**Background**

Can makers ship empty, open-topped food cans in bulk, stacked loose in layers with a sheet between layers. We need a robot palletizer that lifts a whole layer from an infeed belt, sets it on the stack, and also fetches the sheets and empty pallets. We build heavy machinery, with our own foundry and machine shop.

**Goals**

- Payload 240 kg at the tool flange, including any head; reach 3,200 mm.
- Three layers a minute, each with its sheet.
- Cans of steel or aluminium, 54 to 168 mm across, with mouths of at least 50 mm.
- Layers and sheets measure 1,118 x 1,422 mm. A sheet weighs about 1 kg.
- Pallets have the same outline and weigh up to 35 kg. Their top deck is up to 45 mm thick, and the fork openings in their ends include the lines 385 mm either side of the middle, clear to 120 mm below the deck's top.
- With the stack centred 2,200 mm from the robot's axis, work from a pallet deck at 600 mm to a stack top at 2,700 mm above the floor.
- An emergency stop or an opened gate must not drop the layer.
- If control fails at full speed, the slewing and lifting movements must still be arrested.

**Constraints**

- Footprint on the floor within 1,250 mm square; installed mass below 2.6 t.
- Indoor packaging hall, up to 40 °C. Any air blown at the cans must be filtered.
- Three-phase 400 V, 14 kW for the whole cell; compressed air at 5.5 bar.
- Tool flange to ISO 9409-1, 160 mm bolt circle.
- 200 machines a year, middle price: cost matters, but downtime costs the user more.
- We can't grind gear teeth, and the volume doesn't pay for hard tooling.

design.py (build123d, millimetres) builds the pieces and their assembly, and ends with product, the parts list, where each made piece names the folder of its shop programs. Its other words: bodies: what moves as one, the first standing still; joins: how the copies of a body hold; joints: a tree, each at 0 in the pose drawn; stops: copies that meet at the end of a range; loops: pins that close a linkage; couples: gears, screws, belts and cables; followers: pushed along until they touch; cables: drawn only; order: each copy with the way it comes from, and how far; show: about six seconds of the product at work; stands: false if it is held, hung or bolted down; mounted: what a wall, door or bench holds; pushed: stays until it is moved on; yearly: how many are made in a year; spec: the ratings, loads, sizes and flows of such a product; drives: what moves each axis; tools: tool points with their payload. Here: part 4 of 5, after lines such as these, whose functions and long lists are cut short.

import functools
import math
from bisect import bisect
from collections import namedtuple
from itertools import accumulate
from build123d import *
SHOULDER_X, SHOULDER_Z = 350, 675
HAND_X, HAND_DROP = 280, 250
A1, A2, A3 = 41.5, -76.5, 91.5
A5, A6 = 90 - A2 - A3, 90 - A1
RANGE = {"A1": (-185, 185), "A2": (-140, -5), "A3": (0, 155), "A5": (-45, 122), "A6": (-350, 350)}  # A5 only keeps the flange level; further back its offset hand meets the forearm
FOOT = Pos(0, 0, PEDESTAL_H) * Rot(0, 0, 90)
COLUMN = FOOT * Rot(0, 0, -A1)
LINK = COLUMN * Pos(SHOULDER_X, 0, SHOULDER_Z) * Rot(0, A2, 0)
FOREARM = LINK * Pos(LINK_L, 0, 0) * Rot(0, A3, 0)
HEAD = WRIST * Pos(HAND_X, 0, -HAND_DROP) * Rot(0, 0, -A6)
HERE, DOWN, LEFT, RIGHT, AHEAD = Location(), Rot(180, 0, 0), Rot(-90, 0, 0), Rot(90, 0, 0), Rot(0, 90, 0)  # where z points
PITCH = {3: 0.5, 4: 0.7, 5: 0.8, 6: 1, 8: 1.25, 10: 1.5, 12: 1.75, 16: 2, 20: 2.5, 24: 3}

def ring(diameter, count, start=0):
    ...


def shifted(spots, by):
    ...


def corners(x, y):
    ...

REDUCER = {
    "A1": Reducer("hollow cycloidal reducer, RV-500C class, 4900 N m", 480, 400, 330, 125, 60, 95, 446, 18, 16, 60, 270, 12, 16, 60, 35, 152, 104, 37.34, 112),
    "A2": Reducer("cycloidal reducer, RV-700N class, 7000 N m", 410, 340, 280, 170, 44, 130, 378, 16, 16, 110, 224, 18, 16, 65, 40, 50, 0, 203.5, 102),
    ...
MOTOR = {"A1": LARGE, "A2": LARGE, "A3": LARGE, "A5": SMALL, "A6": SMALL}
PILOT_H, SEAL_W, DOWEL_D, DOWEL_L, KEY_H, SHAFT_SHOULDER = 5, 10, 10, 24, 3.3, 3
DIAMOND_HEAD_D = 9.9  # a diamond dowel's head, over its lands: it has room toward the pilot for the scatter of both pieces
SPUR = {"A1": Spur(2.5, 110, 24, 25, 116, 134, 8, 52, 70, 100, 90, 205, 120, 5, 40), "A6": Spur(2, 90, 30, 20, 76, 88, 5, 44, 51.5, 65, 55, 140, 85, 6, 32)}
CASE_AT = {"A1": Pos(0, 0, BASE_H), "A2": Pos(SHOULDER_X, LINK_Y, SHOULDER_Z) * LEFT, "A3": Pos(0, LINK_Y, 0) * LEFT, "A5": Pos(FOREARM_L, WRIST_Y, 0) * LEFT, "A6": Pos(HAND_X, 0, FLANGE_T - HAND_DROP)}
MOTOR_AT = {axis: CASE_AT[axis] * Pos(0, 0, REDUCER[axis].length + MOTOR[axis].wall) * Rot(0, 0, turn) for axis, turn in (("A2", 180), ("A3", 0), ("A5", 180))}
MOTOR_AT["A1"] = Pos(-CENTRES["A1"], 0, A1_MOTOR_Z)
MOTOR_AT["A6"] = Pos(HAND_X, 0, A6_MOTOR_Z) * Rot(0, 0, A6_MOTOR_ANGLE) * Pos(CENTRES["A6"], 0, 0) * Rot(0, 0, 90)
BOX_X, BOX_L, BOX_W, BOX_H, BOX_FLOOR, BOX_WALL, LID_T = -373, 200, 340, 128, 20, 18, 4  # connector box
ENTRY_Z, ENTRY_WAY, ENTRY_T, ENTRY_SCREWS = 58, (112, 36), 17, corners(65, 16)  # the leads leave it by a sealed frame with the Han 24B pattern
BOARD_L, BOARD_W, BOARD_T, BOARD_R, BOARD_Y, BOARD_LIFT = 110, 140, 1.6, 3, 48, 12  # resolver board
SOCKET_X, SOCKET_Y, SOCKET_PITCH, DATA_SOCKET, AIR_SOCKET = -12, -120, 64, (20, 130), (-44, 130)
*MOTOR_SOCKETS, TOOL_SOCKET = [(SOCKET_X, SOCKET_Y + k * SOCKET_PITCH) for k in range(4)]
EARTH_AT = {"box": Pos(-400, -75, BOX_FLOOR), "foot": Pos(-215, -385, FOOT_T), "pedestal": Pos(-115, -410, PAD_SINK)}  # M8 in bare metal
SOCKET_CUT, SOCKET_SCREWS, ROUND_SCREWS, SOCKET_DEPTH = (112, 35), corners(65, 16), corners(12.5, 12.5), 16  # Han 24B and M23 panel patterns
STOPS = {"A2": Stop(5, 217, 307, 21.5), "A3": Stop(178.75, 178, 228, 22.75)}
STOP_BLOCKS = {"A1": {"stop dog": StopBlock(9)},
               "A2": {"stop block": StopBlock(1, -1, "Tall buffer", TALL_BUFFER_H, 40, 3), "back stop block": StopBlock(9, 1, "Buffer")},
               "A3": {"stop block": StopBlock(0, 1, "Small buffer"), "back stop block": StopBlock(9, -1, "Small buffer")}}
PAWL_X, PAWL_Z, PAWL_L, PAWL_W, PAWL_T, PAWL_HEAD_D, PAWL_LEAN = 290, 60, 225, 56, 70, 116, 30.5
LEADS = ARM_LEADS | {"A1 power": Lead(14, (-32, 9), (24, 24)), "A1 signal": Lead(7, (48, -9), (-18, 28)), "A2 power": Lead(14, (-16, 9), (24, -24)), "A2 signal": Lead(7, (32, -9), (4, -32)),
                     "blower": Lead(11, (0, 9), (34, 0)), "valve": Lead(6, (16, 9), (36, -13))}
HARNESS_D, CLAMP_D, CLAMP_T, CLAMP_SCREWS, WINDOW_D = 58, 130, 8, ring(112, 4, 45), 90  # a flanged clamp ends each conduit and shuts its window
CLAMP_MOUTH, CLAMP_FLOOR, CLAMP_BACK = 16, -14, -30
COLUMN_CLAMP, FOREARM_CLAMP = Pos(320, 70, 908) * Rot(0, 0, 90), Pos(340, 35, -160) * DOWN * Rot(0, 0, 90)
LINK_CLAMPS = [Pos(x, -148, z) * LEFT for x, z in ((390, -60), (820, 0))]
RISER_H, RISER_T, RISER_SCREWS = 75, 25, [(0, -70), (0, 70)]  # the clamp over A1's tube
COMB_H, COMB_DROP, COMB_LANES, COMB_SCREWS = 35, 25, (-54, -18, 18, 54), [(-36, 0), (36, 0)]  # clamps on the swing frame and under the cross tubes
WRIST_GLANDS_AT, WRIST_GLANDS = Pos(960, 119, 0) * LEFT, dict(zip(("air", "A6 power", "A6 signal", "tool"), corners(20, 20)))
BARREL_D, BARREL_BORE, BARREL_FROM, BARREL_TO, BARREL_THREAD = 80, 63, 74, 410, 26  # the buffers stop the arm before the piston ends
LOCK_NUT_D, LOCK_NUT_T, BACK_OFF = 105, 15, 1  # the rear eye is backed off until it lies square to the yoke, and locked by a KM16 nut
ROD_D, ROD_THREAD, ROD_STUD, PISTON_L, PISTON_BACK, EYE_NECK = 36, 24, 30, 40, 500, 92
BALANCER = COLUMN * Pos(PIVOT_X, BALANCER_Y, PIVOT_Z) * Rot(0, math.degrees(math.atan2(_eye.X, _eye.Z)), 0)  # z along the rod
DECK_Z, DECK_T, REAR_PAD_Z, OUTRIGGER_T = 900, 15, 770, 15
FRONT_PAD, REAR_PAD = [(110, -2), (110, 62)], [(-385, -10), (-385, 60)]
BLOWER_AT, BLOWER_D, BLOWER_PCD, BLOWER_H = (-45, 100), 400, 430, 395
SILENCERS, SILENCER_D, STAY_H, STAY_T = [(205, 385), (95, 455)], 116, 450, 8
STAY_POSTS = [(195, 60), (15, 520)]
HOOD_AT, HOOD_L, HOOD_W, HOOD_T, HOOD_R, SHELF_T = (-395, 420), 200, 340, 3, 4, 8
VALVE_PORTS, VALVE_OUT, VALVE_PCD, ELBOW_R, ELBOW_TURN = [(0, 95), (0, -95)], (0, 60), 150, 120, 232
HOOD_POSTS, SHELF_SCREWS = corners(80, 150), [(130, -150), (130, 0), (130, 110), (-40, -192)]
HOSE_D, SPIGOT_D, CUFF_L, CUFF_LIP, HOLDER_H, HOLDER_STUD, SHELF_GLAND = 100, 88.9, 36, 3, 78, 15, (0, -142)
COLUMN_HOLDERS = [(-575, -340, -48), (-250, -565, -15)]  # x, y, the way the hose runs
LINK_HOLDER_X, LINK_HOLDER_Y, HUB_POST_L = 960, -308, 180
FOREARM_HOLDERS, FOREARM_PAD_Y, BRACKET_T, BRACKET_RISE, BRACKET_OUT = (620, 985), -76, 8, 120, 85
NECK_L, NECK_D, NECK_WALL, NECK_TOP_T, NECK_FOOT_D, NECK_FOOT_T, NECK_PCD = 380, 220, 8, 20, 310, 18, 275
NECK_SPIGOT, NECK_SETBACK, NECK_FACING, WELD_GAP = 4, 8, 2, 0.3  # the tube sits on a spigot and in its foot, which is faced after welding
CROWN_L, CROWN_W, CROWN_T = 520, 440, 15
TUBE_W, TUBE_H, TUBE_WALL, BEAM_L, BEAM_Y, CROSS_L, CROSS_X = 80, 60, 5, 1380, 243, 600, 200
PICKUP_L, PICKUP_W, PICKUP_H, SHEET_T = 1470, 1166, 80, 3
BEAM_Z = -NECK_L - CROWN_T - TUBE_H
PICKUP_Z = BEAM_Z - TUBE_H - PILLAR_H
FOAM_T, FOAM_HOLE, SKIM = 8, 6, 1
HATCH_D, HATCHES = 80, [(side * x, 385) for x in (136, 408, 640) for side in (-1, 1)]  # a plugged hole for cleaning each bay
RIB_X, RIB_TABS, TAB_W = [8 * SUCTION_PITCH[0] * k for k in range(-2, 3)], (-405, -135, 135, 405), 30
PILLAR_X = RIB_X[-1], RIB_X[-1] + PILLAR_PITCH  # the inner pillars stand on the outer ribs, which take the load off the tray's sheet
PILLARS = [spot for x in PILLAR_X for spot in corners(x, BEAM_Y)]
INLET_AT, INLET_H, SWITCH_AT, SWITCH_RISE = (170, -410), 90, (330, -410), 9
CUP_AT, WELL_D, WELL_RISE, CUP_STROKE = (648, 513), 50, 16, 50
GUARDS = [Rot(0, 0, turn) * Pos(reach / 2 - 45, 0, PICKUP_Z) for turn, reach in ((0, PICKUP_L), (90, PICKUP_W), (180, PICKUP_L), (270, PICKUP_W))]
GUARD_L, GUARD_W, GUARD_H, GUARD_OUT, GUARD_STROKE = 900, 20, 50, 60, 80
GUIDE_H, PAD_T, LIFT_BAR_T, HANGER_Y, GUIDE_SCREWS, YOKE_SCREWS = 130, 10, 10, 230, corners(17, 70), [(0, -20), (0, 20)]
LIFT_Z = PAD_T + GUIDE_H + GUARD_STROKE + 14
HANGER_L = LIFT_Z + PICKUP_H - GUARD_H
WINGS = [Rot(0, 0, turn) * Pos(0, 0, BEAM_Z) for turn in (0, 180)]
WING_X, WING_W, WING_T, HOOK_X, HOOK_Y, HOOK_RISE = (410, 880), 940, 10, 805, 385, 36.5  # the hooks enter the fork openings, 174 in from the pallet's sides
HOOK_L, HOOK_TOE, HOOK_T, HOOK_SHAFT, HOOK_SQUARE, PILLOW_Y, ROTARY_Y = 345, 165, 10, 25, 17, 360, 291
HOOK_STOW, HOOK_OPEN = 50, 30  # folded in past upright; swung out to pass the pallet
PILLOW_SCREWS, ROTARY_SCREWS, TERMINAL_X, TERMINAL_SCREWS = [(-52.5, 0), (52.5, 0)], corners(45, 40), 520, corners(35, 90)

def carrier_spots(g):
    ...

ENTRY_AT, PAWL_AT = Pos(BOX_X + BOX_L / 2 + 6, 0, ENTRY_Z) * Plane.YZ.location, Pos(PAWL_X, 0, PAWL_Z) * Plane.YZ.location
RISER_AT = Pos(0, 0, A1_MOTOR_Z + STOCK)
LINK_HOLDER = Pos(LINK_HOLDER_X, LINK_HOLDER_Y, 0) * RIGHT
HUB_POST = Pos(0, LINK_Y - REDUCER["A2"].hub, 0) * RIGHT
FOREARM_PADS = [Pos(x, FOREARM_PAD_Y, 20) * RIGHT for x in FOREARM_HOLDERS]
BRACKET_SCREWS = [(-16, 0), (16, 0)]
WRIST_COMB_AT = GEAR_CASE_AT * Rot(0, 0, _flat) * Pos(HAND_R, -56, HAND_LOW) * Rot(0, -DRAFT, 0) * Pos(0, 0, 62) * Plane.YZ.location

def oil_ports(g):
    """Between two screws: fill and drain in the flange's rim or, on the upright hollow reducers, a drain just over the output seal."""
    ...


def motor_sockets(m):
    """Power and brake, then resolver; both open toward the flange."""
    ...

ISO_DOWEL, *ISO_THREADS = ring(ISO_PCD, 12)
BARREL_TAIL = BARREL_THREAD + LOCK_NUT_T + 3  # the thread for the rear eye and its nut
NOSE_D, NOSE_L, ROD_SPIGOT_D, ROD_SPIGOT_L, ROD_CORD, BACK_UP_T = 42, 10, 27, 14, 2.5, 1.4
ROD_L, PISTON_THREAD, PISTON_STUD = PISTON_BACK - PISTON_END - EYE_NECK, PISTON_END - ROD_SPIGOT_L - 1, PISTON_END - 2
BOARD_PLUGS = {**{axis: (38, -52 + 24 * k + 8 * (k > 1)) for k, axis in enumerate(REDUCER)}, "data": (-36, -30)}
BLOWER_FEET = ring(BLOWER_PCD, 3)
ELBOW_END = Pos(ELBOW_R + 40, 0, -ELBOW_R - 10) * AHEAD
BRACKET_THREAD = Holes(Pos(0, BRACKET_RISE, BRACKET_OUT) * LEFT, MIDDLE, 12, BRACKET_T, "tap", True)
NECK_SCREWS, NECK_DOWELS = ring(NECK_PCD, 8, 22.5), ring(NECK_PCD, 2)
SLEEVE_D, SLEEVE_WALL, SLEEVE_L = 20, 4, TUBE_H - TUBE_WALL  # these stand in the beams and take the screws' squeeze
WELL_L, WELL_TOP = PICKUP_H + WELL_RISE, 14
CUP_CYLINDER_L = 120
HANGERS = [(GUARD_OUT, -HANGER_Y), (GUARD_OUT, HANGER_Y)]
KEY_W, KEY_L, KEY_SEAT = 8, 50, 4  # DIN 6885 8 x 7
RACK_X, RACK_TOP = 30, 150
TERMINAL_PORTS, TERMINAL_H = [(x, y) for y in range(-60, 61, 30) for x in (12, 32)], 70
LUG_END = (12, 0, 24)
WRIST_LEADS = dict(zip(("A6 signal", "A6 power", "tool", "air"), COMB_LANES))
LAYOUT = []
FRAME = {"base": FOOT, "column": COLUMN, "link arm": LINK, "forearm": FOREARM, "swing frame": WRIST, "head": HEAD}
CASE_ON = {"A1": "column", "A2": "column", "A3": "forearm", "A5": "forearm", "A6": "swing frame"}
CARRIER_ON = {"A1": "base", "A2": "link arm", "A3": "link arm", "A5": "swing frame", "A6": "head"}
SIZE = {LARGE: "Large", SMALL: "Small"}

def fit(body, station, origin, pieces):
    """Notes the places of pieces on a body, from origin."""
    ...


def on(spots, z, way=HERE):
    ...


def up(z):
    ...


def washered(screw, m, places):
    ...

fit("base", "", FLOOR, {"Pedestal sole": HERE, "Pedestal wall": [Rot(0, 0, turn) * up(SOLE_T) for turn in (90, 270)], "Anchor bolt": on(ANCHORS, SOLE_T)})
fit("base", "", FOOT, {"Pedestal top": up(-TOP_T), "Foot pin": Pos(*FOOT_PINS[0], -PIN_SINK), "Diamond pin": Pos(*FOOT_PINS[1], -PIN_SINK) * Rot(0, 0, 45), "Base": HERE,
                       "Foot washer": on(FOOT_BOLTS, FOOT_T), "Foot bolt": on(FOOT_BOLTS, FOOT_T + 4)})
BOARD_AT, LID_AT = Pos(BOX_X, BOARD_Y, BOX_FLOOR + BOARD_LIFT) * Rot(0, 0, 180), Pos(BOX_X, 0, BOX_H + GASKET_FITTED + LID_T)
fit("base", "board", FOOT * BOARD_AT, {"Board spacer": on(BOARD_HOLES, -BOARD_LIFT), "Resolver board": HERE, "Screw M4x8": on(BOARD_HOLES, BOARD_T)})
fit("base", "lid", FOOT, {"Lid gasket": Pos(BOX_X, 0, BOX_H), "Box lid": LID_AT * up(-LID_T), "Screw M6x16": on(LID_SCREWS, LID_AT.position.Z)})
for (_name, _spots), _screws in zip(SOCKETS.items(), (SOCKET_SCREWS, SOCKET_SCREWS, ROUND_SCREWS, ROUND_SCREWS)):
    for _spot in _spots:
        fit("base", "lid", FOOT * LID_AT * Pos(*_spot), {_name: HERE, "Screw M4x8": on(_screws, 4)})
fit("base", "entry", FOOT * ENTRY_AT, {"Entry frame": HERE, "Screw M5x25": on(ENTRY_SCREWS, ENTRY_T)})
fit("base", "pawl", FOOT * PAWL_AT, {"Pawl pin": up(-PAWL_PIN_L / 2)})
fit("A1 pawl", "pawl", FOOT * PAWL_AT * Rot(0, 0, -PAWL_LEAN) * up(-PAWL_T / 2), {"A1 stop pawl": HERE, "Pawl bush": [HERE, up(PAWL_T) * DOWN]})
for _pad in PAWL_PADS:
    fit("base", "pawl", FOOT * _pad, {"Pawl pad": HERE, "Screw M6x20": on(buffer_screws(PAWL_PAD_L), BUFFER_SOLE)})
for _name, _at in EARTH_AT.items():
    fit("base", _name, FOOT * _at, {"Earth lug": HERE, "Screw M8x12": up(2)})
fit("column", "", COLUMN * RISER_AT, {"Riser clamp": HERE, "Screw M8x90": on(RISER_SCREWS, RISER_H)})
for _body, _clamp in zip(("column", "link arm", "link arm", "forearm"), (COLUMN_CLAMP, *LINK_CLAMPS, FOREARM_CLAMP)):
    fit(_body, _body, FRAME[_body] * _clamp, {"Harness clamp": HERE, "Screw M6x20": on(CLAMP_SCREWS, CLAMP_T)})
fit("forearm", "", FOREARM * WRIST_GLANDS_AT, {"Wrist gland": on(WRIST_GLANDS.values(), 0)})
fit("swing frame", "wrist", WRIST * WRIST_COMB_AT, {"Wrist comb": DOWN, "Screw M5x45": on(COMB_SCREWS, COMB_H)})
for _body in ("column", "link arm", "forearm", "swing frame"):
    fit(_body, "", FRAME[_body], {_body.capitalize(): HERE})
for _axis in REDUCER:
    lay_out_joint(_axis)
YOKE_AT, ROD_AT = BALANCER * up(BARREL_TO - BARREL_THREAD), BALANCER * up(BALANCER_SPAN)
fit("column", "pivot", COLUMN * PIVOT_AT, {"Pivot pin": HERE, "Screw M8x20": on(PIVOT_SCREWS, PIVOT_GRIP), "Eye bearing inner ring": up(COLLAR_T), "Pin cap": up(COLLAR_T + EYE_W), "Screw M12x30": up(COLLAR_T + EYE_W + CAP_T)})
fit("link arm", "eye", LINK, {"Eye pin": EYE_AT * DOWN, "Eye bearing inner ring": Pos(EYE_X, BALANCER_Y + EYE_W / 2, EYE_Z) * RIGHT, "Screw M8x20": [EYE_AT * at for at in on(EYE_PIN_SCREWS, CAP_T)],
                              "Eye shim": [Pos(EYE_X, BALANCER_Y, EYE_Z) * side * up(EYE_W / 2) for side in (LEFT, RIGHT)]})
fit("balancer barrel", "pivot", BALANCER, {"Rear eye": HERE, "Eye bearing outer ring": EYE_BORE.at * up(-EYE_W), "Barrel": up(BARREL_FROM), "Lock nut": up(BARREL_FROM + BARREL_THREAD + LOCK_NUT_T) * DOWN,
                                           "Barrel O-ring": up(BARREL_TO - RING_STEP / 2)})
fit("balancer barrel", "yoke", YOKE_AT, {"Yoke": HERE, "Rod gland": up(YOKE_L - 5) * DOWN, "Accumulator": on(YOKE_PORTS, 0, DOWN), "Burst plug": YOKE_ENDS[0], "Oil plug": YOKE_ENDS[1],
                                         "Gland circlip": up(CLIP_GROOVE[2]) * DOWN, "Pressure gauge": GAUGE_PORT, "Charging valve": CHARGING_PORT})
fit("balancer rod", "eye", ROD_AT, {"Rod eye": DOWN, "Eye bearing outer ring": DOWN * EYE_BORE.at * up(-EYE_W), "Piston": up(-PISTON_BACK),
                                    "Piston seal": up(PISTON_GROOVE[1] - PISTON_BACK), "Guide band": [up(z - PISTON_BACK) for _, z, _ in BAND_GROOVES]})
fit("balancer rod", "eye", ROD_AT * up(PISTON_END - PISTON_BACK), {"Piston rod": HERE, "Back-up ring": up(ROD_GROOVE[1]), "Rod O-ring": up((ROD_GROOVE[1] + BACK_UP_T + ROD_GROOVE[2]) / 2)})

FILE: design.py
DECK_TOP = DECK_Z + DECK_T
HOOD = Pos(*HOOD_AT, DECK_TOP + SHELF_T)
ELBOW_AT = HOOD * Pos(*VALVE_OUT, -SHELF_T) * Rot(0, 0, ELBOW_TURN)
fit("column", "deck", COLUMN, {"Outrigger": up(REAR_PAD_Z), "Deck spacer": on(REAR_PAD, REAR_PAD_Z + OUTRIGGER_T), "Blower deck": up(DECK_Z), "Screw M12x160": on(REAR_PAD, DECK_TOP), "Screw M12x30": on(FRONT_PAD, DECK_TOP)})
fit("column", "blower", COLUMN * Pos(*BLOWER_AT, DECK_TOP), {"Blower casing": HERE, "Blower motor": HERE, "Screw M10x25": on(BLOWER_FEET, 15)})
fit("column", "stay foot", COLUMN * up(DECK_TOP), {"Post": on(STAY_POSTS, 0), "Screw M10x30": on(STAY_POSTS, -DECK_T, DOWN)})
fit("column", "stay", COLUMN * up(DECK_TOP + STAY_H), {"Stay plate": HERE, "Screw M10x25": on(STAY_POSTS, STAY_T)})
fit("column", "hood foot", COLUMN * HOOD, {"Valve shelf": up(-SHELF_T), "Cable gland": Pos(*SHELF_GLAND, -SHELF_T) * DOWN, "Screw M10x20": on(SHELF_SCREWS, 0), "Reversing valve": HERE, "Post": on(HOOD_POSTS, 0), "Screw M10x25": on(HOOD_POSTS, -SHELF_T, DOWN)})
fit("column", "hood", COLUMN * HOOD, {"Hood wall": [HERE, Rot(0, 0, 180)], "Hood lid": up(STAY_H), "Screw M10x25": on(HOOD_POSTS, STAY_H + STAY_T)})
fit("column", "elbow", COLUMN * ELBOW_AT, {"Hose elbow": HERE, "Screw M8x35": on(ring(VALVE_PCD, 4, 45), -10, DOWN)})
fit("column", "", COLUMN, {"Inlet filter": Pos(*SILENCERS[0], DECK_TOP + STAY_H + 50), "Hose cuff": [*on(SILENCERS, DECK_TOP + STAY_H + 50), *[HOOD * at for at in on(VALVE_PORTS, STAY_H + 50)], ELBOW_AT * ELBOW_END]})
HOLDERS = {"column": [Pos(x, y, REAR_PAD_Z + OUTRIGGER_T) * Rot(0, 0, turn) for x, y, turn in COLUMN_HOLDERS], "link arm": [HUB_POST * up(HUB_POST_L) * Rot(0, 0, -48), LINK_HOLDER * Rot(0, 0, -8)],
           "forearm": [at * BRACKET_THREAD.at for at in FOREARM_PADS]}
for _body, _places in HOLDERS.items():
    fit(_body, _body, FRAME[_body], {"Hose holder": _places})
fit("link arm", "", LINK, {"Holder post": HUB_POST})
for _pad in FOREARM_PADS:
    fit("forearm", "bracket", FOREARM * _pad, {"Holder bracket": HERE, "Holder nut": BRACKET_THREAD.at * up(-BRACKET_T) * DOWN, "Screw M8x20": on(BRACKET_SCREWS, BRACKET_T)})

fit("head", "neck", HEAD, {"Tool flange": HERE, "Tool dowel": DOWN * Pos(*ISO_DOWEL, -DOWEL_L / 2), "Neck top": HERE, **washered("Screw M12x40", 12, on(ISO_THREADS, -NECK_TOP_T, DOWN)),
                           "Neck tube": up(NECK_SETBACK - NECK_L), "Neck foot": up(-NECK_L), "Dowel": on(NECK_DOWELS, -NECK_L - DOWEL_L / 2),
                           **washered("Screw M10x35", 10, on(NECK_SCREWS, NECK_FOOT_T - NECK_L)), "Crown plate": up(-NECK_L - CROWN_T),
                           "Cross tube": on([(-CROSS_X, 0), (CROSS_X, 0)], BEAM_Z + TUBE_H / 2, Rot(0, 0, 90)), "Beam": on([(0, -BEAM_Y), (0, BEAM_Y)], BEAM_Z - TUBE_H / 2),
                           "Beam sleeve": on(PILLARS, BEAM_Z - SLEEVE_L), "Screw M10x90": on(PILLARS, BEAM_Z + WING_T)})
for _x in (-CROSS_X, CROSS_X):
    fit("head", "", HEAD * Pos(_x, 0, BEAM_Z) * Rot(0, 0, 90), {"Cable comb": HERE, "Screw M5x40": on(COMB_SCREWS, -COMB_H, DOWN)})
fit("head", "", HEAD * up(PICKUP_Z), {"Pickup tray": HERE, "Suction plate": up(-PICKUP_H), "Suction foam": up(-PICKUP_H - FOAM_T), "Hatch plug": on(HATCHES, 0),
                                      "Pickup rib": [Pos(x - SHEET_T / 2, 0, -PICKUP_H / 2) * Plane.YZ.location for x in RIB_X], "Pillar plate": on(corners(sum(PILLAR_X) / 2, BEAM_Y), 0), "Pillar": on(PILLARS, 0),
                                      "Cup well": on(corners(*CUP_AT), -PICKUP_H), "Inlet spigot": Pos(*INLET_AT), "Hose cuff": Pos(*INLET_AT, INLET_H), "Switch boss": Pos(*SWITCH_AT), "Vacuum switch": Pos(*SWITCH_AT, SWITCH_RISE)})
CUPS = on(corners(*CUP_AT), PICKUP_Z + WELL_RISE)
for _k, (_cup, _guard) in enumerate(zip(CUPS, GUARDS), 1):
    fit("head", f"cup {_k}", HEAD * _cup, {"Cup cylinder": HERE})
    fit(f"cup {_k}", f"cup {_k}", HEAD * _cup, {"Cup rod": HERE, "Suction cup": HERE})
    fit("head", f"guard {_k}", HEAD * _guard, {"Cylinder pad": HERE, "Guide cylinder": up(PAD_T), "Screw M6x20": on(GUIDE_SCREWS, PAD_T + 11)})
    fit(f"guard {_k}", f"guard {_k}", HEAD * _guard * up(LIFT_Z), {"Guide yoke": HERE, "Lift bar": HERE, "Screw M8x20": on(HANGERS + YOKE_SCREWS, LIFT_BAR_T), "Hanger": on(HANGERS, -HANGER_L), "Guard bar": Pos(GUARD_OUT, 0, -HANGER_L - GUARD_H / 2)})
HOOK_AT, TERMINAL_AT = Pos(HOOK_X, 0, WING_T + HOOK_RISE), Pos(TERMINAL_X, 0, WING_T)
for _k, _wing in enumerate(WINGS, 1):
    _hooks, _shaft = f"hooks {_k}", HEAD * _wing * HOOK_AT
    fit("head", _hooks, HEAD * _wing, {"Wing plate": HERE, "Valve terminal": TERMINAL_AT, "Screw M6x20": [TERMINAL_AT * at for at in on(TERMINAL_SCREWS, 10)]})
    fit("head", _hooks, _shaft * Pos(0, ROTARY_Y), {"Rotary actuator": HERE, "Screw M6x20": on(ROTARY_SCREWS, 10 - HOOK_RISE)})
    fit(_hooks, _hooks, _shaft * Rot(0, -HOOK_STOW, 0), {"Hook shaft": HERE, "Rotary pinion": Pos(0, ROTARY_Y), "Key": Pos(0, ROTARY_Y, HOOK_SHAFT / 2 - KEY_SEAT),
                                 "Pallet hook": [Pos(0, y, 0) * RIGHT for y in (HOOK_Y + HOOK_T, -HOOK_Y)]})
    for _side in (HERE, Rot(0, 0, 180)):
        fit("head", _hooks, _shaft * _side * Pos(0, PILLOW_Y), {"Pillow block": HERE, "Screw M10x25": on(PILLOW_SCREWS, 15 - HOOK_RISE)})
        fit(_hooks, _hooks, _shaft * Rot(0, -HOOK_STOW, 0) * _side, {"Pillow ring": Pos(0, PILLOW_Y), "Ring set screw": Pos(0, PILLOW_Y + 20, HOOK_SHAFT / 2 + 6), "Hook washer": LEFT * up(HOOK_Y + HOOK_T), "Screw M8x20": LEFT * up(HOOK_Y + HOOK_T + 2)})


# ---------------------------------------------------------------- pieces

ORANGE, BLACK_PAINT, TAN, BRIGHT, BLACKENED, RUBBER = "#f4741c paint", "#24282a paint", "#cdb79e plastic", "anodised aluminium", "blackened steel", "black rubber"
STEEL, STRONG_STEEL, CARBON, CRMO, STAINLESS = "mild steel S235", "structural steel S355", "steel C45", "alloy steel 42CrMo4", "stainless steel 304"
DUCTILE, CAST_ALLOY, ALLOY_6061, ALLOY_5052 = "ductile iron", "aluminium A356", "aluminium 6061-T6", "aluminium 5052-H32"  # the foundry stress-relieves its iron and treats A356 to T6
BLOWER, PILLOW = "side-channel blower 400 V 5.5 kW, 500 m3/h, with silencers", "pillow block ball bearing UCP205"
CUP_CYLINDER, GUIDE_CYLINDER, ROTARY = "single-acting air cylinder 20 x 50, with a vacuum port to its hollow rod", "guided air cylinder 32 x 80 with end switches", "pneumatic rotary actuator, twin 50 bores, adjustable to 270 degrees, 56 N m, hollow shaft, end switches"
EYE_BEARING = "sealed two-row cylindrical roller bearing SL04 5010 PP, 50x80x40, 151 kN static"
PIECES = {}


def point(place):
    return [round(v, 3) for v in place.position]


def way(place):
    return [round(v, 6) for v in Plane(place).z_dir]


def thread(male, d, at, length, pitch=None):
    return {"male": male, "d": d, "pitch": pitch or PITCH[d], "from": point(at), "to": point(at * up(-length))}


def made(name, material, finish, *threads):
    PIECES[name] = {"folder": name.lower().replace(" ", "_"), "material": material, "finish": finish} | ({"threads": list(threads)} if threads else {})


def bought(name, what, finish=None, grams=None, *threads, **words):
    PIECES[name] = {key: value for key, value in {"bought": what, "finish": finish, "grams": grams, "threads": list(threads), **words}.items() if value}


REDUCER_PARTS = {"reducer case": (ORANGE, 0.37), "carrier": ("steel", 0.34), "cycloid disc": ("steel", 0.065), "output seal": (RUBBER, 0.003),  # finish, share of the mass; the rest weigh as drawn
                 "crank": ("steel", 0), "input gear": ("steel", 0), "main bearing": ("steel", 0), "centre bearing": ("steel", 0)}
MOTOR_PARTS = {"housing": ("black paint", 0.14), "cap": ("black paint", 0.1), "stator": ("copper", 0.39), "rotor": ("steel", 0.25), "bearing": ("steel", 0.012), "brake": ("zinc steel", 0.09), "resolver": ("copper", 0.006)}
for _axis, _g in REDUCER.items():
    _threads = {"reducer case": [thread(False, 14, at, 13, 1.5) for at in oil_ports(_g)], "carrier": [thread(False, _g.out_m, at, _g.out_screw - _g.hub + 4) for at in on(carrier_spots(_g), 0, DOWN)]}
    if _axis in SPUR:
        _threads["input gear"] = [thread(False, SPUR[_axis].m, at, 13) for at in on(ring(SPUR[_axis].pcd, 6), _g.length + SPUR[_axis].gap)]
    for _part, (_finish, _share) in REDUCER_PARTS.items():
        if _g.bore or _part != "centre bearing":
            bought(f"{_axis} {_part}", f"{_g.name}, {_g.ratio}:1", _finish, round(1000 * _g.kg * _share), *_threads.get(_part, ()), material="rubber NBR" if _finish == RUBBER else "bearing steel 100Cr6")
    bought(f"{_axis} O-ring", f"ORING {_g.body - 5}x3")
    bought(f"{_axis} case screw", f"ISO4762 M{_g.case_m}x{_g.case_screw}")
    bought(f"{_axis} hub screw", f"ISO4762 M{_g.out_m}x{_g.out_screw}")
for _m, _size in SIZE.items():
    _threads = {"cap": [thread(True, plug.thread, at, 12, plug.pitch) for plug, at in zip(_m.plugs, motor_sockets(_m))], "rotor": [thread(False, 6, up(-_m.reach) * DOWN, 18)]}
    for _part, (_finish, _share) in MOTOR_PARTS.items():
        bought(f"{_size} motor {_part}", _m.name, _finish, round(1000 * _m.kg * _share), *_threads.get(_part, ()))
    bought(f"{_size} motor screw", f"ISO4762 M{_m.m}x{_m.screw}")
for _name in sorted({copy.piece for copy in LAYOUT if copy.piece.startswith("Screw")}):
    bought(_name, _name.replace("Screw", "ISO4762"))
made("Pedestal sole", STEEL, BLACK_PAINT)
made("Pedestal wall", STEEL, BLACK_PAINT)
made("Pedestal top", STEEL, BLACK_PAINT)
bought("Anchor bolt", "floor anchor M24, drawn down to the floor", "zinc steel", 220)
bought("Foot pin", "ISO2338 20x50")
bought("Diamond pin", "hardened diamond locating pin 20x50", "steel", 100)
made("Base", DUCTILE, BLACK_PAINT)
bought("Foot washer", "ISO7089 M24")
bought("Foot bolt", "ISO4017 M24x65")
made("Box lid", STEEL, BLACK_PAINT)
made("Lid gasket", "rubber NBR", RUBBER)
bought("Entry frame", "split cable entry frame 24B with sealing inserts, IP54", "black plastic", 160)
bought("Motor socket", "Han K 6/6 bulkhead connector 24B with gasket, IP65, 690 V 100 A, motors and brakes", "grey paint", 520)
bought("Tool socket", "Han 24B bulkhead connector with gasket, IP65, 500 V 16 A, blower and head", "grey paint", 420)
bought("Data socket", "M23 flange socket with gasket, IP67, 24 V, 17 pins", "nickel", 70)
bought("Air socket", "flanged air coupling with gasket, 8 bore, 10 bar", "nickel", 70)
made("Resolver board", "FR4", "green plastic")
bought("Board spacer", "hexagon spacer M4x12, male and female", "brass", 4, thread(True, 4, HERE, 8), thread(False, 4, up(BOARD_LIFT), 9))
made("Column", DUCTILE, ORANGE)
made("Link arm", DUCTILE, ORANGE)
made("Forearm", CAST_ALLOY, ORANGE)
made("Swing frame", CAST_ALLOY, ORANGE)
made("Tool flange", CRMO, BLACKENED)
made("A1 spur wheel", CRMO, "steel")
made("A1 pinion", CRMO, "steel")
bought("A1 end washer", "countersunk shaft-end washer 40x4 for M6", BLACKENED, 37)
made("A1 cable tube", CARBON, BLACKENED)
bought("A1 wheel screw", "ISO4762 M8x35")
bought("A1 tube O-ring", "ORING 100x2.5")
bought("A1 tube seal", "radial shaft seal 100x120x10", RUBBER, 40, material="rubber NBR")
made("A1 stop dog", STRONG_STEEL, BLACKENED)
bought("A1 stop screw", "ISO4762 M16x120")
bought("Dog dowel", "hardened pull-out dowel pin ISO 8735 20x60", "steel", 146, material="bearing steel 100Cr6")  # its pulling thread and vent flat aren't drawn
made("A1 stop pawl", STRONG_STEEL, BLACKENED)
bought("Pawl pin", "hardened and ground dowel pin 25x120, s6", "steel", 460, material="bearing steel 100Cr6")
bought("Pawl bush", "self-lubricating wrapped bronze bush 25x28x30", "bronze", 32, material="phosphor bronze")
bought("Pawl pad", "polyurethane buffer block 70x70x80, 65 Shore D, on a bonded steel sole", RUBBER, 700)  # 7.5 kJ in 46 of crush
made("A2 stop block", STRONG_STEEL, BLACKENED)
made("A2 back stop block", STRONG_STEEL, BLACKENED)
bought("A2 stop screw", "ISO4762 M16x130")
made("A3 stop block", STRONG_STEEL, BLACKENED)
made("A3 back stop block", STRONG_STEEL, BLACKENED)
bought("A3 stop screw", "ISO4762 M12x100")
made("A6 spur wheel", CRMO, "steel")
made("A6 pinion", CRMO, "steel")
bought("A6 end washer", "countersunk shaft-end washer 32x4 for M6", BLACKENED, 23)
made("A6 cable tube", CARBON, BLACKENED)
bought("A6 wheel screw", "ISO4762 M5x30")
bought("A6 tube O-ring", "ORING 64x2.5")
bought("A6 tube seal", "radial shaft seal 65x85x10", RUBBER, 40, material="rubber NBR")
bought("Large input seal", "radial shaft seal 50x72x10", RUBBER, 25, material="rubber FKM")
bought("Small input seal", "radial shaft seal 36x52x10", RUBBER, 25, material="rubber FKM")
bought("Motor plug", "M23 keyed cable plug 630 V 30 A", "nickel", 110, thread(False, 23, HERE, 10, 1))
bought("Power plug", "M40 keyed cable plug 630 V 75 A", "nickel", 380, thread(False, 40, HERE, 10, 1.5))
bought("Dowel", "ISO2338 10x24")
bought("Diamond dowel", f"hardened diamond locating pin 10x24, head {DIAMOND_HEAD_D}", "steel", 12)
bought("Tool dowel", "ISO2338 12x24")
bought("Washer M10", "ISO7089 M10")
bought("Washer M12", "ISO7089 M12")
bought("Oil plug", "magnetic screw plug M14x1.5 with sealing ring", "zinc steel", 25, thread(True, 14, HERE, 10, 1.5))
bought("Buffer", "polyurethane buffer block 90x40x60, 65 Shore D, on a bonded steel sole", RUBBER, 340)  # 4 kJ in 33 of crush
bought("Tall buffer", "polyurethane buffer block 90x40x80, 65 Shore D, on a bonded steel sole", RUBBER, 425)  # 5.6 kJ in 46 of crush
bought("Small buffer", "polyurethane buffer block 50x40x60, 65 Shore D, on a bonded steel sole", RUBBER, 180)  # 2.2 kJ

made("Rear eye", CARBON, BLACK_PAINT, thread(False, BARREL_D, up(BARREL_FROM + BARREL_THREAD), BARREL_THREAD, 2))
made("Barrel", STRONG_STEEL, BLACK_PAINT, thread(True, BARREL_D, DOWN, BARREL_TAIL, 2), thread(True, BARREL_D, up(BARREL_TO - BARREL_FROM), BARREL_THREAD, 2))
made("Yoke", STRONG_STEEL, BLACK_PAINT, thread(False, BARREL_D, DOWN, BARREL_THREAD, 2))
made("Piston", DUCTILE, "steel", thread(False, ROD_THREAD, DOWN, PISTON_THREAD, 2))
made("Piston rod", CRMO, "chrome", thread(True, ROD_THREAD, up(-ROD_SPIGOT_L), PISTON_STUD - ROD_SPIGOT_L, 2), thread(True, ROD_THREAD, up(ROD_L) * DOWN, ROD_STUD, 2))
made("Rod eye", CARBON, BLACK_PAINT, thread(False, ROD_THREAD, up(EYE_NECK), ROD_STUD, 2))
made("Pivot pin", CRMO, BLACKENED)
made("Eye pin", CRMO, BLACKENED)
made("Pin cap", CARBON, BLACKENED)
bought("Eye bearing outer ring", EYE_BEARING, "steel", 420, material="bearing steel 100Cr6")
bought("Eye bearing inner ring", EYE_BEARING, "steel", 340, material="bearing steel 100Cr6")
bought("Eye shim", "pack of shim rings DIN 988 50x62, to fill the fork", "steel", 24)
bought("Rod gland", "bronze gland cartridge 36x50x26 with 400 bar rod seal, wiper, outer O-ring and back-up ring", "bronze", 230, material="phosphor bronze")
bought("Gland circlip", "circlip for bores DIN 472 52x2", BLACKENED, 7, material="spring steel", flexible=True)
bought("Piston seal", "piston seal 63x52x4.2, ISO 7425-1: PTFE-bronze slipper on an NBR energiser, 400 bar", RUBBER, 8, material="rubber NBR")
bought("Guide band", "PTFE-bronze guide strip 5.6 x 1.5, cut for a 63 bore", "#7a5a3a plastic", 5, flexible=True)
bought("Accumulator", "diaphragm accumulator 0.95 l 330 bar, nitrogen at 115 bar, with sealing ring", BLACK_PAINT, 4100, thread(True, 18, HERE, 14, 1.5))
bought("Pressure gauge", "glycerine-filled pressure gauge 63, 400 bar, M14x1.5 at the back, with sealing ring", "stainless steel", 220, thread(True, 14, HERE, 10, 1.5))
bought("Charging valve", "self-sealing oil charging coupling M14x1.5, 630 bar, with cap and sealing ring", "zinc steel", 80, thread(True, 14, HERE, 10, 1.5))
bought("Burst plug", "burst disc plug M14x1.5, 330 bar, with sealing ring", "zinc steel", 25, thread(True, 14, HERE, 10, 1.5))
made("Blower deck", STEEL, BLACK_PAINT)
made("Deck spacer", STEEL, "zinc steel")
made("Outrigger", STEEL, BLACK_PAINT)
bought("Blower casing", BLOWER, "#a9aba9 paint", 26000)
bought("Blower motor", BLOWER, "#6b6a68 paint", 34000)
bought("Inlet filter", "pleated polyester air filter cartridge 78x390, 5 micron", "white plastic", 350)
made("Post", ALLOY_6061, BRIGHT)
made("Stay plate", ALLOY_6061, BRIGHT)
made("Valve shelf", ALLOY_6061, BRIGHT)
made("Hood wall", ALLOY_5052, "aluminium")
made("Hood lid", ALLOY_5052, "aluminium")
bought("Reversing valve", "suck and blow reversing valve DN80, 24 V 20 W, with relief valve at 0.1 bar", "aluminium", 8000, *[thread(False, 8, at, 18) for at in on(shifted(ring(VALVE_PCD, 4, ELBOW_TURN + 45), VALVE_OUT), 0, DOWN)])
bought("Hose elbow", "flanged hose elbow DN80", TAN, 1100)
bought("Hose holder", "hinged hose holder 106 on an M12 stud", "#d9d36a plastic", 320, thread(True, 12, HERE, HOLDER_STUD))
made("Holder post", ALLOY_6061, BRIGHT, thread(True, 16, HERE, 22))
made("Holder bracket", STEEL, "#d9d36a paint")
made("Neck top", ALLOY_6061, BLACK_PAINT)
made("Neck tube", ALLOY_6061, BLACK_PAINT)
made("Neck foot", ALLOY_6061, BLACK_PAINT)
made("Crown plate", ALLOY_6061, "aluminium")
made("Cross tube", ALLOY_6061, "aluminium")
made("Beam", ALLOY_6061, "aluminium")
made("Beam sleeve", ALLOY_6061, "aluminium")
made("Pickup tray", ALLOY_5052, "aluminium")
made("Suction plate", ALLOY_5052, "aluminium")
made("Suction foam", "foam", "black foam")
bought("Hatch plug", "blind grommet for an 80 hole in 3 sheet", RUBBER, 35, material="rubber EPDM")
made("Pickup rib", ALLOY_5052, "aluminium")
made("Pillar plate", ALLOY_5052, "aluminium")
made("Pillar", ALLOY_6061, "aluminium")
made("Cup well", ALLOY_6061, "aluminium")
made("Cylinder pad", ALLOY_6061, "aluminium")
made("Inlet spigot", ALLOY_6061, "aluminium")
made("Switch boss", ALLOY_6061, "aluminium")
bought("Vacuum switch", "vacuum switch 24 V, M10x1", "black plastic", 60, thread(True, 10, HERE, 10, 1))
bought("Cup cylinder", CUP_CYLINDER, "stainless steel", 190, thread(True, 22, HERE, WELL_TOP, 1.5))
bought("Cup rod", CUP_CYLINDER, "chrome", 60, thread(True, 8, up(-52), 10))
bought("Suction cup", "bellows suction cup 36, M8", RUBBER, 20, thread(False, 8, up(-52), 10))
bought("Guide cylinder", GUIDE_CYLINDER, BRIGHT, 1200)
bought("Guide yoke", GUIDE_CYLINDER, "chrome", 700, *[thread(False, 8, at, 14) for at in on(YOKE_SCREWS, 0)])
made("Lift bar", ALLOY_6061, BRIGHT)
made("Guard bar", ALLOY_6061, BRIGHT)
made("Wing plate", ALLOY_6061, BRIGHT)
made("Hanger", STAINLESS, "stainless steel")
made("Hook shaft", CARBON, "steel")
made("Pallet hook", STRONG_STEEL, "zinc steel")
bought("Key", "parallel key DIN 6885 A 8x7x50", "steel", 21)
bought("Hook washer", "mudguard washer 8.4x30x2", "zinc steel", 10)
bought("Pillow block", PILLOW, "grey paint", 600)
bought("Pillow ring", PILLOW, "steel", 200, thread(False, 6, Pos(0, 20, 17), 4.5))
bought("Rotary actuator", ROTARY, BRIGHT, 3600)
bought("Rotary pinion", ROTARY, "steel", 500)
bought("Valve terminal", "valve terminal 24 V 10 W with fieldbus inputs, check valves and ejector", "black plastic", 1400)
bought("Pinion screw", "ISO10642 M6x20")
bought("Bonded seal", "bonded sealing washer 6.7x11x1 for M6, steel with an oil-proof lip", "zinc steel", 0.3)
bought("Ring set screw", "ISO4026 M6x6")
bought("Barrel O-ring", "ORING 65x3")
bought("Rod O-ring", "ORING 23x2.5")
bought("Back-up ring", "PTFE back-up ring 23x27x1.4, spiral", "white plastic", 0.5, material="PTFE", flexible=True)
bought("Lock nut", "slotted lock nut KM16, M80x2", "steel", 400, thread(False, BARREL_D, DOWN, LOCK_NUT_T, 2))
bought("Hose cuff", "hose cuff DN90 with worm-drive hose clip", TAN, 110, material="rubber NBR")
bought("Holder nut", "ISO4035 M12")
bought("Cable gland", "GLAND M12")
bought("Earth lug", "angled ring terminal M8, 16 mm2", "nickel", 12, material="copper")
bought("Harness clamp", "split flanged conduit clamp 58 with a strain-relief insert, polyamide", "black plastic", 300)
bought("Riser clamp", "split strain-relief bridge for 14 leads, polyamide", "black plastic", 320)
bought("Wrist gland", "cable gland M20x1.5, gripping 6 to 12", "nickel", 35, thread(True, 20, HERE, 8, 1.5))
bought("Wrist comb", "four-way cable clamp block 7, 11, 9 and 10, polyamide", "black plastic", 70)
bought("Cable comb", "four-way cable clamp block, polyamide", "black plastic", 70)
PIECES["Link arm"]["threads"] = [thread(False, 16, HUB_POST, 26)]

NAMED = {f"{copy.piece}-{sum(other.piece == copy.piece for other in LAYOUT[:k + 1])}": copy for k, copy in enumerate(LAYOUT)}


def names(piece, *stations):
    return [name for name, copy in NAMED.items() if copy.piece == piece and (not stations or copy.station in stations)]


# ---------------------------------------------------------------- joins, joints, drives

HUB_OF = {axis: "Tool flange-1" if body == "head" else body.capitalize() + "-1" for axis, body in CARRIER_ON.items()}
HOUSING_OF = {axis: body.capitalize() + "-1" for axis, body in CASE_ON.items()}
WELDS = [("Pedestal wall", "Pedestal sole"), ("Pedestal wall", "Pedestal top"), ("Hood wall", "Hood lid"), ("Neck tube", "Neck top"), ("Neck tube", "Neck foot"), ("Cross tube", "Crown plate"), ("Cross tube", "Beam"),
         ("Pickup rib", "Suction plate"), ("Cup well", "Suction plate"),
         *[(piece, "Pickup tray") for piece in ("Suction plate", "Pickup rib", "Pillar plate", "Pillar", "Cup well", "Cylinder pad", "Inlet spigot", "Switch boss")]]  # MAG on the pedestal, TIG elsewhere
JOINS = [[a, b, "weld"] for first, second in WELDS for a in names(first) for b in names(second)] + [[*names(wall), "weld"] for wall in ("Pedestal wall", "Hood wall")]
JOINS += [[pin, "Pedestal top-1", "press"] for pin in ("Foot pin-1", "Diamond pin-1")] + [[pin, "Crown plate-1", "press"] for pin in names("Dowel", "neck")]
JOINS += [[a, b, "press"] for a, b in (("Pivot pin-1", "Column-1"), ("Eye bearing outer ring-1", "Rear eye-1"), ("Eye bearing outer ring-2", "Rod eye-1"), ("Rod gland-1", "Yoke-1"), ("Tool dowel-1", "Tool flange-1"),
                                       ("Pawl pin-1", "Base-1"))]
JOINS += [[bush, "A1 stop pawl-1", "press"] for bush in names("Pawl bush")] + [[dowel, "A1 reducer case-1", "press"] for dowel in names("Dog dowel")]
JOINS += [["Suction foam-1", "Suction plate-1", "glue"]] + [[plug, "Pickup tray-1", "snap"] for plug in names("Hatch plug")]
JOINS += [[pillar, plate, "weld"] for pillar, plate in zip(names("Pillar"), 2 * names("Pillar plate"))]
JOINS += [[cuff, spigot + "-1", "clamp"] for cuff, spigot in zip(names("Hose cuff"), 2 * ["Blower casing"] + 2 * ["Reversing valve"] + ["Hose elbow", "Inlet spigot"])]
POSE = {"A1": A1, "A2": A2, "A3": A3, "A5": A5, "A6": A6}
AXES = {"A1": ("base", "column", DOWN), "A2": ("column", "link arm", LEFT), "A3": ("link arm", "forearm", LEFT), "A5": ("forearm", "swing frame", LEFT), "A6": ("swing frame", "head", DOWN)}
RATING = {"A1": (4900, 12250, 105), "A2": (5800, 17500, 101), "A3": (4900, 12250, 107), "A5": (1225, 3060, 173), "A6": (970, 2450, 242)}  # the less of reducer and motor x ratio x 0.8; degrees a second
# With 240 kg in all under a level flange at full reach, A2 holds 12.0 kN m less the balancer's 8.3, A3 holds 4.9 and A5 0.8.
# Rated torque and top speed aren't asked together for long: a lift of about a second draws on the peak current, and the controller slows a cycle that would overheat a motor.
JOINTS, COUPLES, DRIVES = [], [], []


def joint(name, kind, parent, child, place, **words):
    JOINTS.append({"name": name, "type": kind, "on": parent, "moves": child, "at": point(place), "axis": way(place), **words})


for _axis, (_parent, _child, _way) in AXES.items():
    _g, _size, _holder, _rotor = REDUCER[_axis], SIZE[MOTOR[_axis]], CASE_ON[_axis], f"{_axis} rotor"
    _sense = DOWN if _axis in SPUR else HERE
    _centre, _ratio = FRAME[_holder] * CASE_AT[_axis] * up(_g.length / 2) * _sense, _g.ratio * (1 if _holder == _parent else -1)
    joint(_axis, "hinge", _parent, _child, _centre, range=[end - POSE[_axis] for end in RANGE[_axis]])
    joint(_rotor, "hinge", _holder, _rotor, FRAME[_holder] * MOTOR_AT[_axis] * _sense)
    COUPLES.append({"follows": f"{_axis} wheel" if _axis in SPUR else _rotor, "drive": _axis, "ratio": _ratio, "between": [f"{_axis} input gear-1", f"{_axis} crank-1"], "unit": True})
    if _axis in SPUR:
        joint(f"{_axis} wheel", "hinge", _holder, f"{_axis} wheel", _centre)
        COUPLES.append({"follows": _rotor, "drive": f"{_axis} wheel", "ratio": -SPUR[_axis].wheel / SPUR[_axis].pinion, "between": [f"{_axis} pinion-1", f"{_axis} spur wheel-1"]})
    DRIVES.append({"joint": _axis, "by": names(f"{_size} motor stator", _axis) + names(f"{_size} motor rotor", _axis), **dict(zip(("rated", "peak", "speed"), RATING[_axis])), "brake": True})
    _seal = names(f"{_axis} tube seal" if _axis in SPUR else f"{_size} input seal", _axis)
    JOINS += [[*_seal, HOUSING_OF[_axis], "press"], [*names("Diamond dowel", f"{_axis} case"), HOUSING_OF[_axis], "press"], [*names("Diamond dowel", f"{_axis} hub"), HUB_OF[_axis], "press"]]
joint("A1 pawl", "hinge", "base", "A1 pawl", FOOT * PAWL_AT, range=[0, 2 * PAWL_LEAN])
joint("balancer swing", "hinge", "column", "balancer barrel", BALANCER * LEFT)
joint("balancer stroke", "slide", "balancer barrel", "balancer rod", YOKE_AT)
for _k in range(1, 5):
    joint(f"cup {_k}", "slide", "head", f"cup {_k}", HEAD * CUPS[_k - 1] * DOWN, range=[0, CUP_STROKE])
    joint(f"guard {_k}", "slide", "head", f"guard {_k}", HEAD * GUARDS[_k - 1] * DOWN, range=[0, GUARD_STROKE])
    DRIVES.append({"joint": f"cup {_k}", "by": [f"Cup cylinder-{_k}", f"Cup rod-{_k}"], "rated": 140, "peak": 155, "speed": 300})
    DRIVES.append({"joint": f"guard {_k}", "by": [f"Guide cylinder-{_k}", f"Guide yoke-{_k}"], "rated": 330, "peak": 440, "speed": 300})
for _k, _wing in enumerate(WINGS, 1):
    joint(f"hooks {_k}", "hinge", "head", f"hooks {_k}", HEAD * _wing * HOOK_AT * LEFT, range=[0, 180 + HOOK_STOW])
    DRIVES.append({"joint": f"hooks {_k}", "by": [f"Rotary actuator-{_k}", f"Rotary pinion-{_k}"], "rated": 50, "peak": 56, "speed": 180})


# ---------------------------------------------------------------- cables and hoses
# The cabinet, which is left out, holds a breaker for each rail, the five servo drives, the blower's contactor and overload relay, and the two-channel stop circuit.
# A stop, or the gate of the cell's fence, cuts the drives and drops the brakes; the blower runs on, so that the layer doesn't fall.
# A spring locks the gate; power opens it, only once the vacuum switch shows the head empty. A handle inside opens it too.
# Motor sockets: 3 x 400 V from each drive, 25 A (A1 to A3, 4 mm2, 75 A peak, M40 plugs) or 9 A (A5, A6, 1.5 mm2, 27 A peak, M23 plugs), with earth and a 24 V 1.5 A brake pair: one cable to each motor.
# Data socket: 24 V 0.4 A and RS-485 to the resolver board; from the board one cable to each motor's resolver plug, with its winding's thermistor.
# Tool socket: 3 x 400 V 11 A and earth to the blower; 24 V 1 A to the reversing valve; 24 V 2 A and fieldbus to both valve terminals, which read the vacuum switch and the end switches.
# Air socket: 5.5 bar to both valve terminals, and from them to the guard, cup and hook actuators; each cup has one tube for its stroke and one from the ejector.
# Earth: from each power socket to a lug in the box, and by a strap from the base to the pedestal.

CABLES = []
X, Y, Z, MINUS_Z = (1, 0, 0), (0, 1, 0), (0, 0, 1), (0, 0, -1)
BLUE, EARTH = "#1f6fd0 plastic", "#8db52c plastic"


def via(body, spot, heading, left=Y, at=HERE, lane=(0, 0)):
    """A point of a cable; in a bundle it keeps its lane, counted to the left and across."""
    along = Vector(heading).normalized()
    across = along.cross(Vector(left)).normalized() if any(lane) else Vector()
    place = FRAME[body] * at * Pos(Vector(spot) + across.cross(along) * lane[0] + across * lane[1])
    return [body, point(place), [round(v, 4) for v in (place * Pos(along)).position - place.position]]


def cable(d, finish, *through):
    CABLES.append({"d": d, "finish": finish, "through": list(through)})


def through(body, clamp, *heights):
    """Stops on a clamp's axis, outward if the heights rise."""
    return [(body, (0, 0, z), Z if heights[0] < heights[-1] else MINUS_Z, Y, clamp) for z in heights]


def conduit(start, stops, end):
    return through(*start, CLAMP_FLOOR, CLAMP_MOUTH) + stops + through(*end, CLAMP_MOUTH, CLAMP_FLOOR)


RISER = [("base", (-120, 0, 66), (1, 0, 0.15)), ("base", (0, 0, 195), Z), *through("column", RISER_AT, RISER_H - RISER_T, RISER_H)]  # through A1, where 600 of harness twist between entry frame and riser clamp
IN_COLUMN = [("column", (30, 20, 640), (0.5, 0.35, 0.8), (-0.4, 0.9, 0)), ("column", (130, 66, 750), (0.85, 0.15, 0.5), (-0.35, 0.5, 0.8)), ("column", (248, 80, 806), (0.95, 0, 0.3), Z),
             ("column", (0, 0, CLAMP_BACK), Z, Y, COLUMN_CLAMP)]
SHOULDER_LOOP = conduit(("column", COLUMN_CLAMP), [("column", (320, 178, 1068), (0.15, 0.9, 0.4), (-1, 0, 0.3)), ("column", (397, 334, 1066), (0.75, 0.55, -0.4), (-0.5, 0.8, 0.3)),
                                                   ("column", (539, 318, 977), (0.6, -0.7, -0.4), (0.7, 0.7, -0.2)), ("column", (565, 112, 970), (-0.25, -0.95, 0.25), X)], ("link arm", LINK_CLAMPS[0]))  # 1,100 long, for A2's whole range
IN_LINK = [("link arm", (0, 0, CLAMP_BACK), MINUS_Z, Y, LINK_CLAMPS[0]), ("link arm", (465, -250, -52), (1, 0, 0.15), MINUS_Z), ("link arm", (748, -248, -8), (1, 0, 0.15), MINUS_Z), ("link arm", (0, 0, CLAMP_BACK), Z, Y, LINK_CLAMPS[1])]
ELBOW_LOOP = conduit(("link arm", LINK_CLAMPS[1]), [("link arm", (685, 105, -60), (-0.6, 0.6, -0.55), (0.4, -0.4, -0.8)), ("link arm", (655, 180, -300), (0.55, -0.15, -0.85), (0.6, -0.7, 0.5)), ("link arm", (885, 90, -385), (0.95, -0.35, 0.15), Z)],
                     ("forearm", FOREARM_CLAMP))  # 1,200 long, for A3's whole range
TO_ELBOW = RISER + IN_COLUMN + SHOULDER_LOOP + IN_LINK + ELBOW_LOOP + [("forearm", (0, 0, CLAMP_BACK), MINUS_Z, Y, FOREARM_CLAMP)]
TO_WRIST = TO_ELBOW + [("forearm", (460, 35, -20), (1, 0, 0.1), Z), ("forearm", (840, 25, 0), X, Z)]


def to_bundle(name, route):
    """Through the box's entry frame, and on in its lane."""
    lead = LEADS[name]
    return [via("base", (*lead.entry, z), Z, at=ENTRY_AT) for z in (-BOX_WALL, ENTRY_T)] + [via(*stop, lane=lead.lane) for stop in route]


def from_socket(spot, x, heading=(0.5, 0, -1)):
    return via("base", (spot[0] + x, spot[1], -SOCKET_DEPTH), heading, at=LID_AT)


def wrist_loop(name):
    """From its gland in the forearm, under A5's motor, and up through the comb on the swing frame; 850 long, for A5's whole range"""
    lane = WRIST_LEADS[name]
    return ([via("forearm", (*WRIST_GLANDS[name], z), Z, at=WRIST_GLANDS_AT) for z in (-14, 30)]
            + [via("forearm", (WRIST_GLANDS[name][0] + 10, 130, 85 - lane / 3), (0.2, 1, 0), at=WRIST_GLANDS_AT), via("swing frame", (10, 190 - lane / 3, -290), X)]
            + [via("swing frame", (lane, y, COMB_DROP), Y, at=WRIST_COMB_AT) for y in (-50, 8)])


def last_stretch(axis, k, name):
    """From the bundle to a motor's power (0) or resolver (1) plug."""
    body, m, side = CASE_ON[axis], MOTOR[axis], 1 - 2 * k
    stops = {"A2": [((85, 62 - 22 * k, 600), (0.6, 0.4, 0.7)), ((175, 128, SHOULDER_Z + 30 * side), (0.8, 0.55, 0.2))], "A3": [((250, 58, -32 * side - 10), (-1, 0.25, 0.3))],
             "A5": [((1070, 62, 21 * side), (1, 0.3, 0))]}.get(axis, [])
    return (wrist_loop(name) if name in WRIST_LEADS else [via(body, *stop) for stop in stops]) + [via(body, (0, 0, m.plugs[k].length), MINUS_Z, at=MOTOR_AT[axis] * motor_sockets(m)[k])]

for _axis, _route, _socket, _x in (("A1", RISER, 1, -10), ("A2", RISER, 2, -10), ("A3", TO_ELBOW, 0, -36), ("A5", TO_WRIST, 1, -32), ("A6", TO_WRIST, 2, -32)):
    for _k, (_name, _start) in enumerate(((f"{_axis} power", from_socket(MOTOR_SOCKETS[_socket], _x)), (f"{_axis} signal", via("base", (*BOARD_PLUGS[_axis], 8), (-0.6, 0.3, 1), at=BOARD_AT)))):
        cable(LEADS[_name].d, RUBBER, _start, *to_bundle(_name, _route), *last_stretch(_axis, _k, _name))
for _loop in (SHOULDER_LOOP, ELBOW_LOOP):  # ribbed conduit round the harness, where it flexes
    cable(HARNESS_D, "black plastic", *[via(*stop) for stop in _loop])
for _spot in (*MOTOR_SOCKETS, TOOL_SOCKET):
    cable(5, EARTH, from_socket(_spot, -50, MINUS_Z), via("base", LUG_END, MINUS_Z, at=EARTH_AT["box"]))
cable(7, EARTH, via("base", LUG_END, Z, at=EARTH_AT["foot"]), via("base", (-155, -397, 100), (1, -0.25, 0)), via("base", LUG_END, MINUS_Z, at=EARTH_AT["pedestal"]))
cable(6, RUBBER, from_socket(DATA_SOCKET, 0, MINUS_Z), via("base", (*BOARD_PLUGS["data"], 8), MINUS_Z, at=BOARD_AT))
cable(LEADS["blower"].d, RUBBER, from_socket(TOOL_SOCKET, -32), *to_bundle("blower", RISER), via("column", (-8, 74, 780), (0, 0.3, 1)), via("column", (-70, 260, 850), (-0.4, 1, 0)), via("column", (-150, 410, 910), (-0.2, 0.1, 1)),
      via("column", (-151, 206, DECK_TOP + 235), (1, -1, 0)))
cable(LEADS["valve"].d, RUBBER, from_socket(TOOL_SOCKET, -15), *to_bundle("valve", RISER), via("column", (0, 88, 775), (-0.2, 0.4, 1)), via("column", (-200, 250, 855), (-1, 0.6, 0)), via("column", (*SHELF_GLAND, -SHELF_T - 22), Z, at=HOOD),
      via("column", (*SHELF_GLAND, 0), Z, at=HOOD), via("column", (0, -76, 110), Z, at=HOOD))
for _name, _finish, _spot, _y in (("tool", RUBBER, TOOL_SOCKET, 9), ("air", BLUE, AIR_SOCKET, -9)):
    _d = LEADS[_name].d
    cable(_d, _finish, from_socket(_spot, 0), *to_bundle(_name, TO_WRIST), *wrist_loop(_name), via("swing frame", (222 + _y, 55 + _y, 10), (0.7, -0.7, 0)),
          via("swing frame", (HAND_X, _y, -70), MINUS_Z), via("head", (0, _y, -NECK_L), MINUS_Z), via("head", (CROSS_X, 2 * _y, BEAM_Z - COMB_DROP), X), via("head", (390, 2 * _y, BEAM_Z + 28), X), via("head", (-45, 2 * _y, 22), X, at=WINGS[0] * TERMINAL_AT))
    cable(_d, _finish, *[via("head", (x, 6 * _y, BEAM_Z + z), X) for x, z in ((45 - TERMINAL_X, 32), (-390, 28), (-CROSS_X - 30, -COMB_DROP), (CROSS_X + 30, -COMB_DROP), (390, 28), (TERMINAL_X - 45, 32))])
cable(5, RUBBER, via("head", (0, 0, 62), Z, at=Pos(*SWITCH_AT, PICKUP_Z + SWITCH_RISE)), via("head", (360, -300, BEAM_Z + 18), (0.2, 1, 0.2)), via("head", (-45, -72, 22), X, at=WINGS[0] * TERMINAL_AT))
for _wing in WINGS:
    _deck, _cup_top, _guide_x, _guide_y = PICKUP_Z - BEAM_Z, PICKUP_Z - BEAM_Z + WELL_RISE + CUP_CYLINDER_L, PICKUP_L / 2 - 69, PICKUP_W / 2 - 69
    for _k, _port in enumerate(TERMINAL_PORTS):
        _s = 1 if _k % 2 else -1
        _stops = [[((600 + 5 * _s, -300, 125), (0.2, -1, 0)), ((CUP_AT[0] + 6 * _s, -CUP_AT[1], _cup_top), MINUS_Z)],
                  [((605, -30 - 8 * _s, 115 - 8 * _s), X), ((_guide_x, -20 - 10 * _s, 22), (1, 0, -0.6))],
                  [((650, 200 - 10 * _s, 255), (0.6, 1, 0.1)), ((HOOK_X + RACK_X * _s, ROTARY_Y, WING_T + HOOK_RISE + RACK_TOP), MINUS_Z)],
                  [((600 + 5 * _s, 300, 125), (0.2, 1, 0)), ((CUP_AT[0] + 6 * _s, CUP_AT[1], _cup_top), MINUS_Z)],
                  [((400 + 6 * _s, 260, 120), (-0.8, 1, -0.1)), ((120, 420 + 8 * _s, 10), (-1, 0.4, -0.3)), ((20 * _s, _guide_y, _deck + 70), Y)]][_k // 2]
        cable(6, BLUE, via("head", (*_port, TERMINAL_H), Z, at=_wing * TERMINAL_AT), *[via("head", *stop, at=_wing) for stop in _stops])
    for _stops in ([((TERMINAL_X + 45, 40, 32), X), ((_guide_x, 30, 24), X)],  # end switches
                   [((TERMINAL_X + 30, 80, 32), Y), ((HOOK_X - 61, ROTARY_Y, 40), X)],
                   [((TERMINAL_X - 30, 80, 32), Y), ((390, 290, 30), (-0.8, 1, -0.1)), ((0, _guide_y, _deck + 100), Y)]):
        cable(4, RUBBER, *[via("head", *stop, at=_wing) for stop in _stops])
for _silencer, _port, _rise in zip(SILENCERS, VALVE_PORTS, (760, 520)):
    _from, _to = Vector(*_silencer, DECK_TOP + STAY_H + 50 + CUFF_LIP), (HOOD * Pos(*_port, STAY_H + 50 + CUFF_LIP)).position
    cable(HOSE_D, TAN, via("column", _from, Z), via("column", (_from + _to) / 2 + Vector(0, 0, _rise), _to - _from), via("column", _to, MINUS_Z))
# The hose hangs in one free turn round the neck. The head is alike both ways round, so the cell needs only half a turn of A6's range:
# while the hose is fitted, the controller's limits for A6 are set to -20 and 160.
_rings = {body: [via(body, (0, 0, HOLDER_H), X, at=at) for at in places] for body, places in HOLDERS.items()}
cable(HOSE_D, TAN, via("column", (0, 0, CUFF_LIP), Z, at=ELBOW_AT * ELBOW_END), via("column", (-715, -30, 815), (0, -1, 0.1)), *_rings["column"], *_rings["link arm"], via("link arm", (1270, -368, -215), (0.55, 0.18, -0.8)), *_rings["forearm"],
      via("head", (370, -40, -70), (0.1, 0.7, -0.7)), via("head", (30, 330, -230), (-1, 0, 0)), via("head", (-310, -20, -220), (0, -1, 0)), via("head", (-90, -340, -200), (1, -0.45, 0)), via("head", (*INLET_AT, PICKUP_Z + INLET_H + CUFF_LIP), MINUS_Z))


# ---------------------------------------------------------------- order of assembly


def put(piece, *stations, side=HERE, frame=None, travel=160):
    """Steps for the copies of a piece: each comes from along its own z, turned by side, or all from along z of frame."""
    ways = {}
    for name in names(piece, *stations):
        ways.setdefault(tuple(way((frame or NAMED[name].place) * side)), []).append(name)
    return [{"put": copies, "from": list(heading), "travel": travel} for heading, copies in ways.items()]


def slip_in(piece, centre, lift, *stations):
    """Steps for screws that come in sideways, toward centre, and then along their own axis."""
    steps = []
    for name in names(piece, *stations):
        place = NAMED[name].place
        aside = place.position - centre.position
        steps.append({"put": [name], "path": [[round(lift * v, 3) for v in way(place)], [round(v, 1) for v in Vector(aside.X, aside.Y).normalized() * 900]]})
    return steps


def unit(copies, place, travel=250):
    return [{"put": copies, "from": way(place), "travel": travel}]


def group(name, *steps):
    return [{"group": name, "steps": sum(steps, [])}]


def bring(name, place, travel=300):
    return unit([f"@{name}"], place, travel)


def reducer_steps(axis):
    """The reducer, with its O-ring on, goes into its housing."""
    outward = FRAME[CASE_ON[axis]] * CASE_AT[axis] * DOWN
    parts = [name for part in REDUCER_PARTS for name in names(f"{axis} {part}") if axis in SPUR or part != "input gear"]
    stops = [step for stop, b in ((f"{axis} {which}", b) for which, b in STOP_BLOCKS.get(axis, {}).items())
             for step in (group(stop, put(stop), put(b.buffer, stop), put("Screw M6x20", stop)) + bring(stop, outward) if axis in STOPS else put(stop, side=DOWN))]
    return (put(f"{axis} tube seal") + put("Diamond dowel", f"{axis} case")
            + group(f"{axis} reducer", unit(parts, outward), put("Dog dowel", axis, side=DOWN), put(f"{axis} O-ring"), put("Oil plug", axis), put(f"{axis} spur wheel"), put(f"{axis} wheel screw"))
            + bring(f"{axis} reducer", outward) + put(f"{axis} case screw") + stops + put(f"{axis} stop screw") + put("Oil plug", f"{axis} chamber")
            + (group(f"{axis} tube", put(f"{axis} cable tube"), put(f"{axis} tube O-ring", travel=250)) + bring(f"{axis} tube", outward) if axis in SPUR else []))
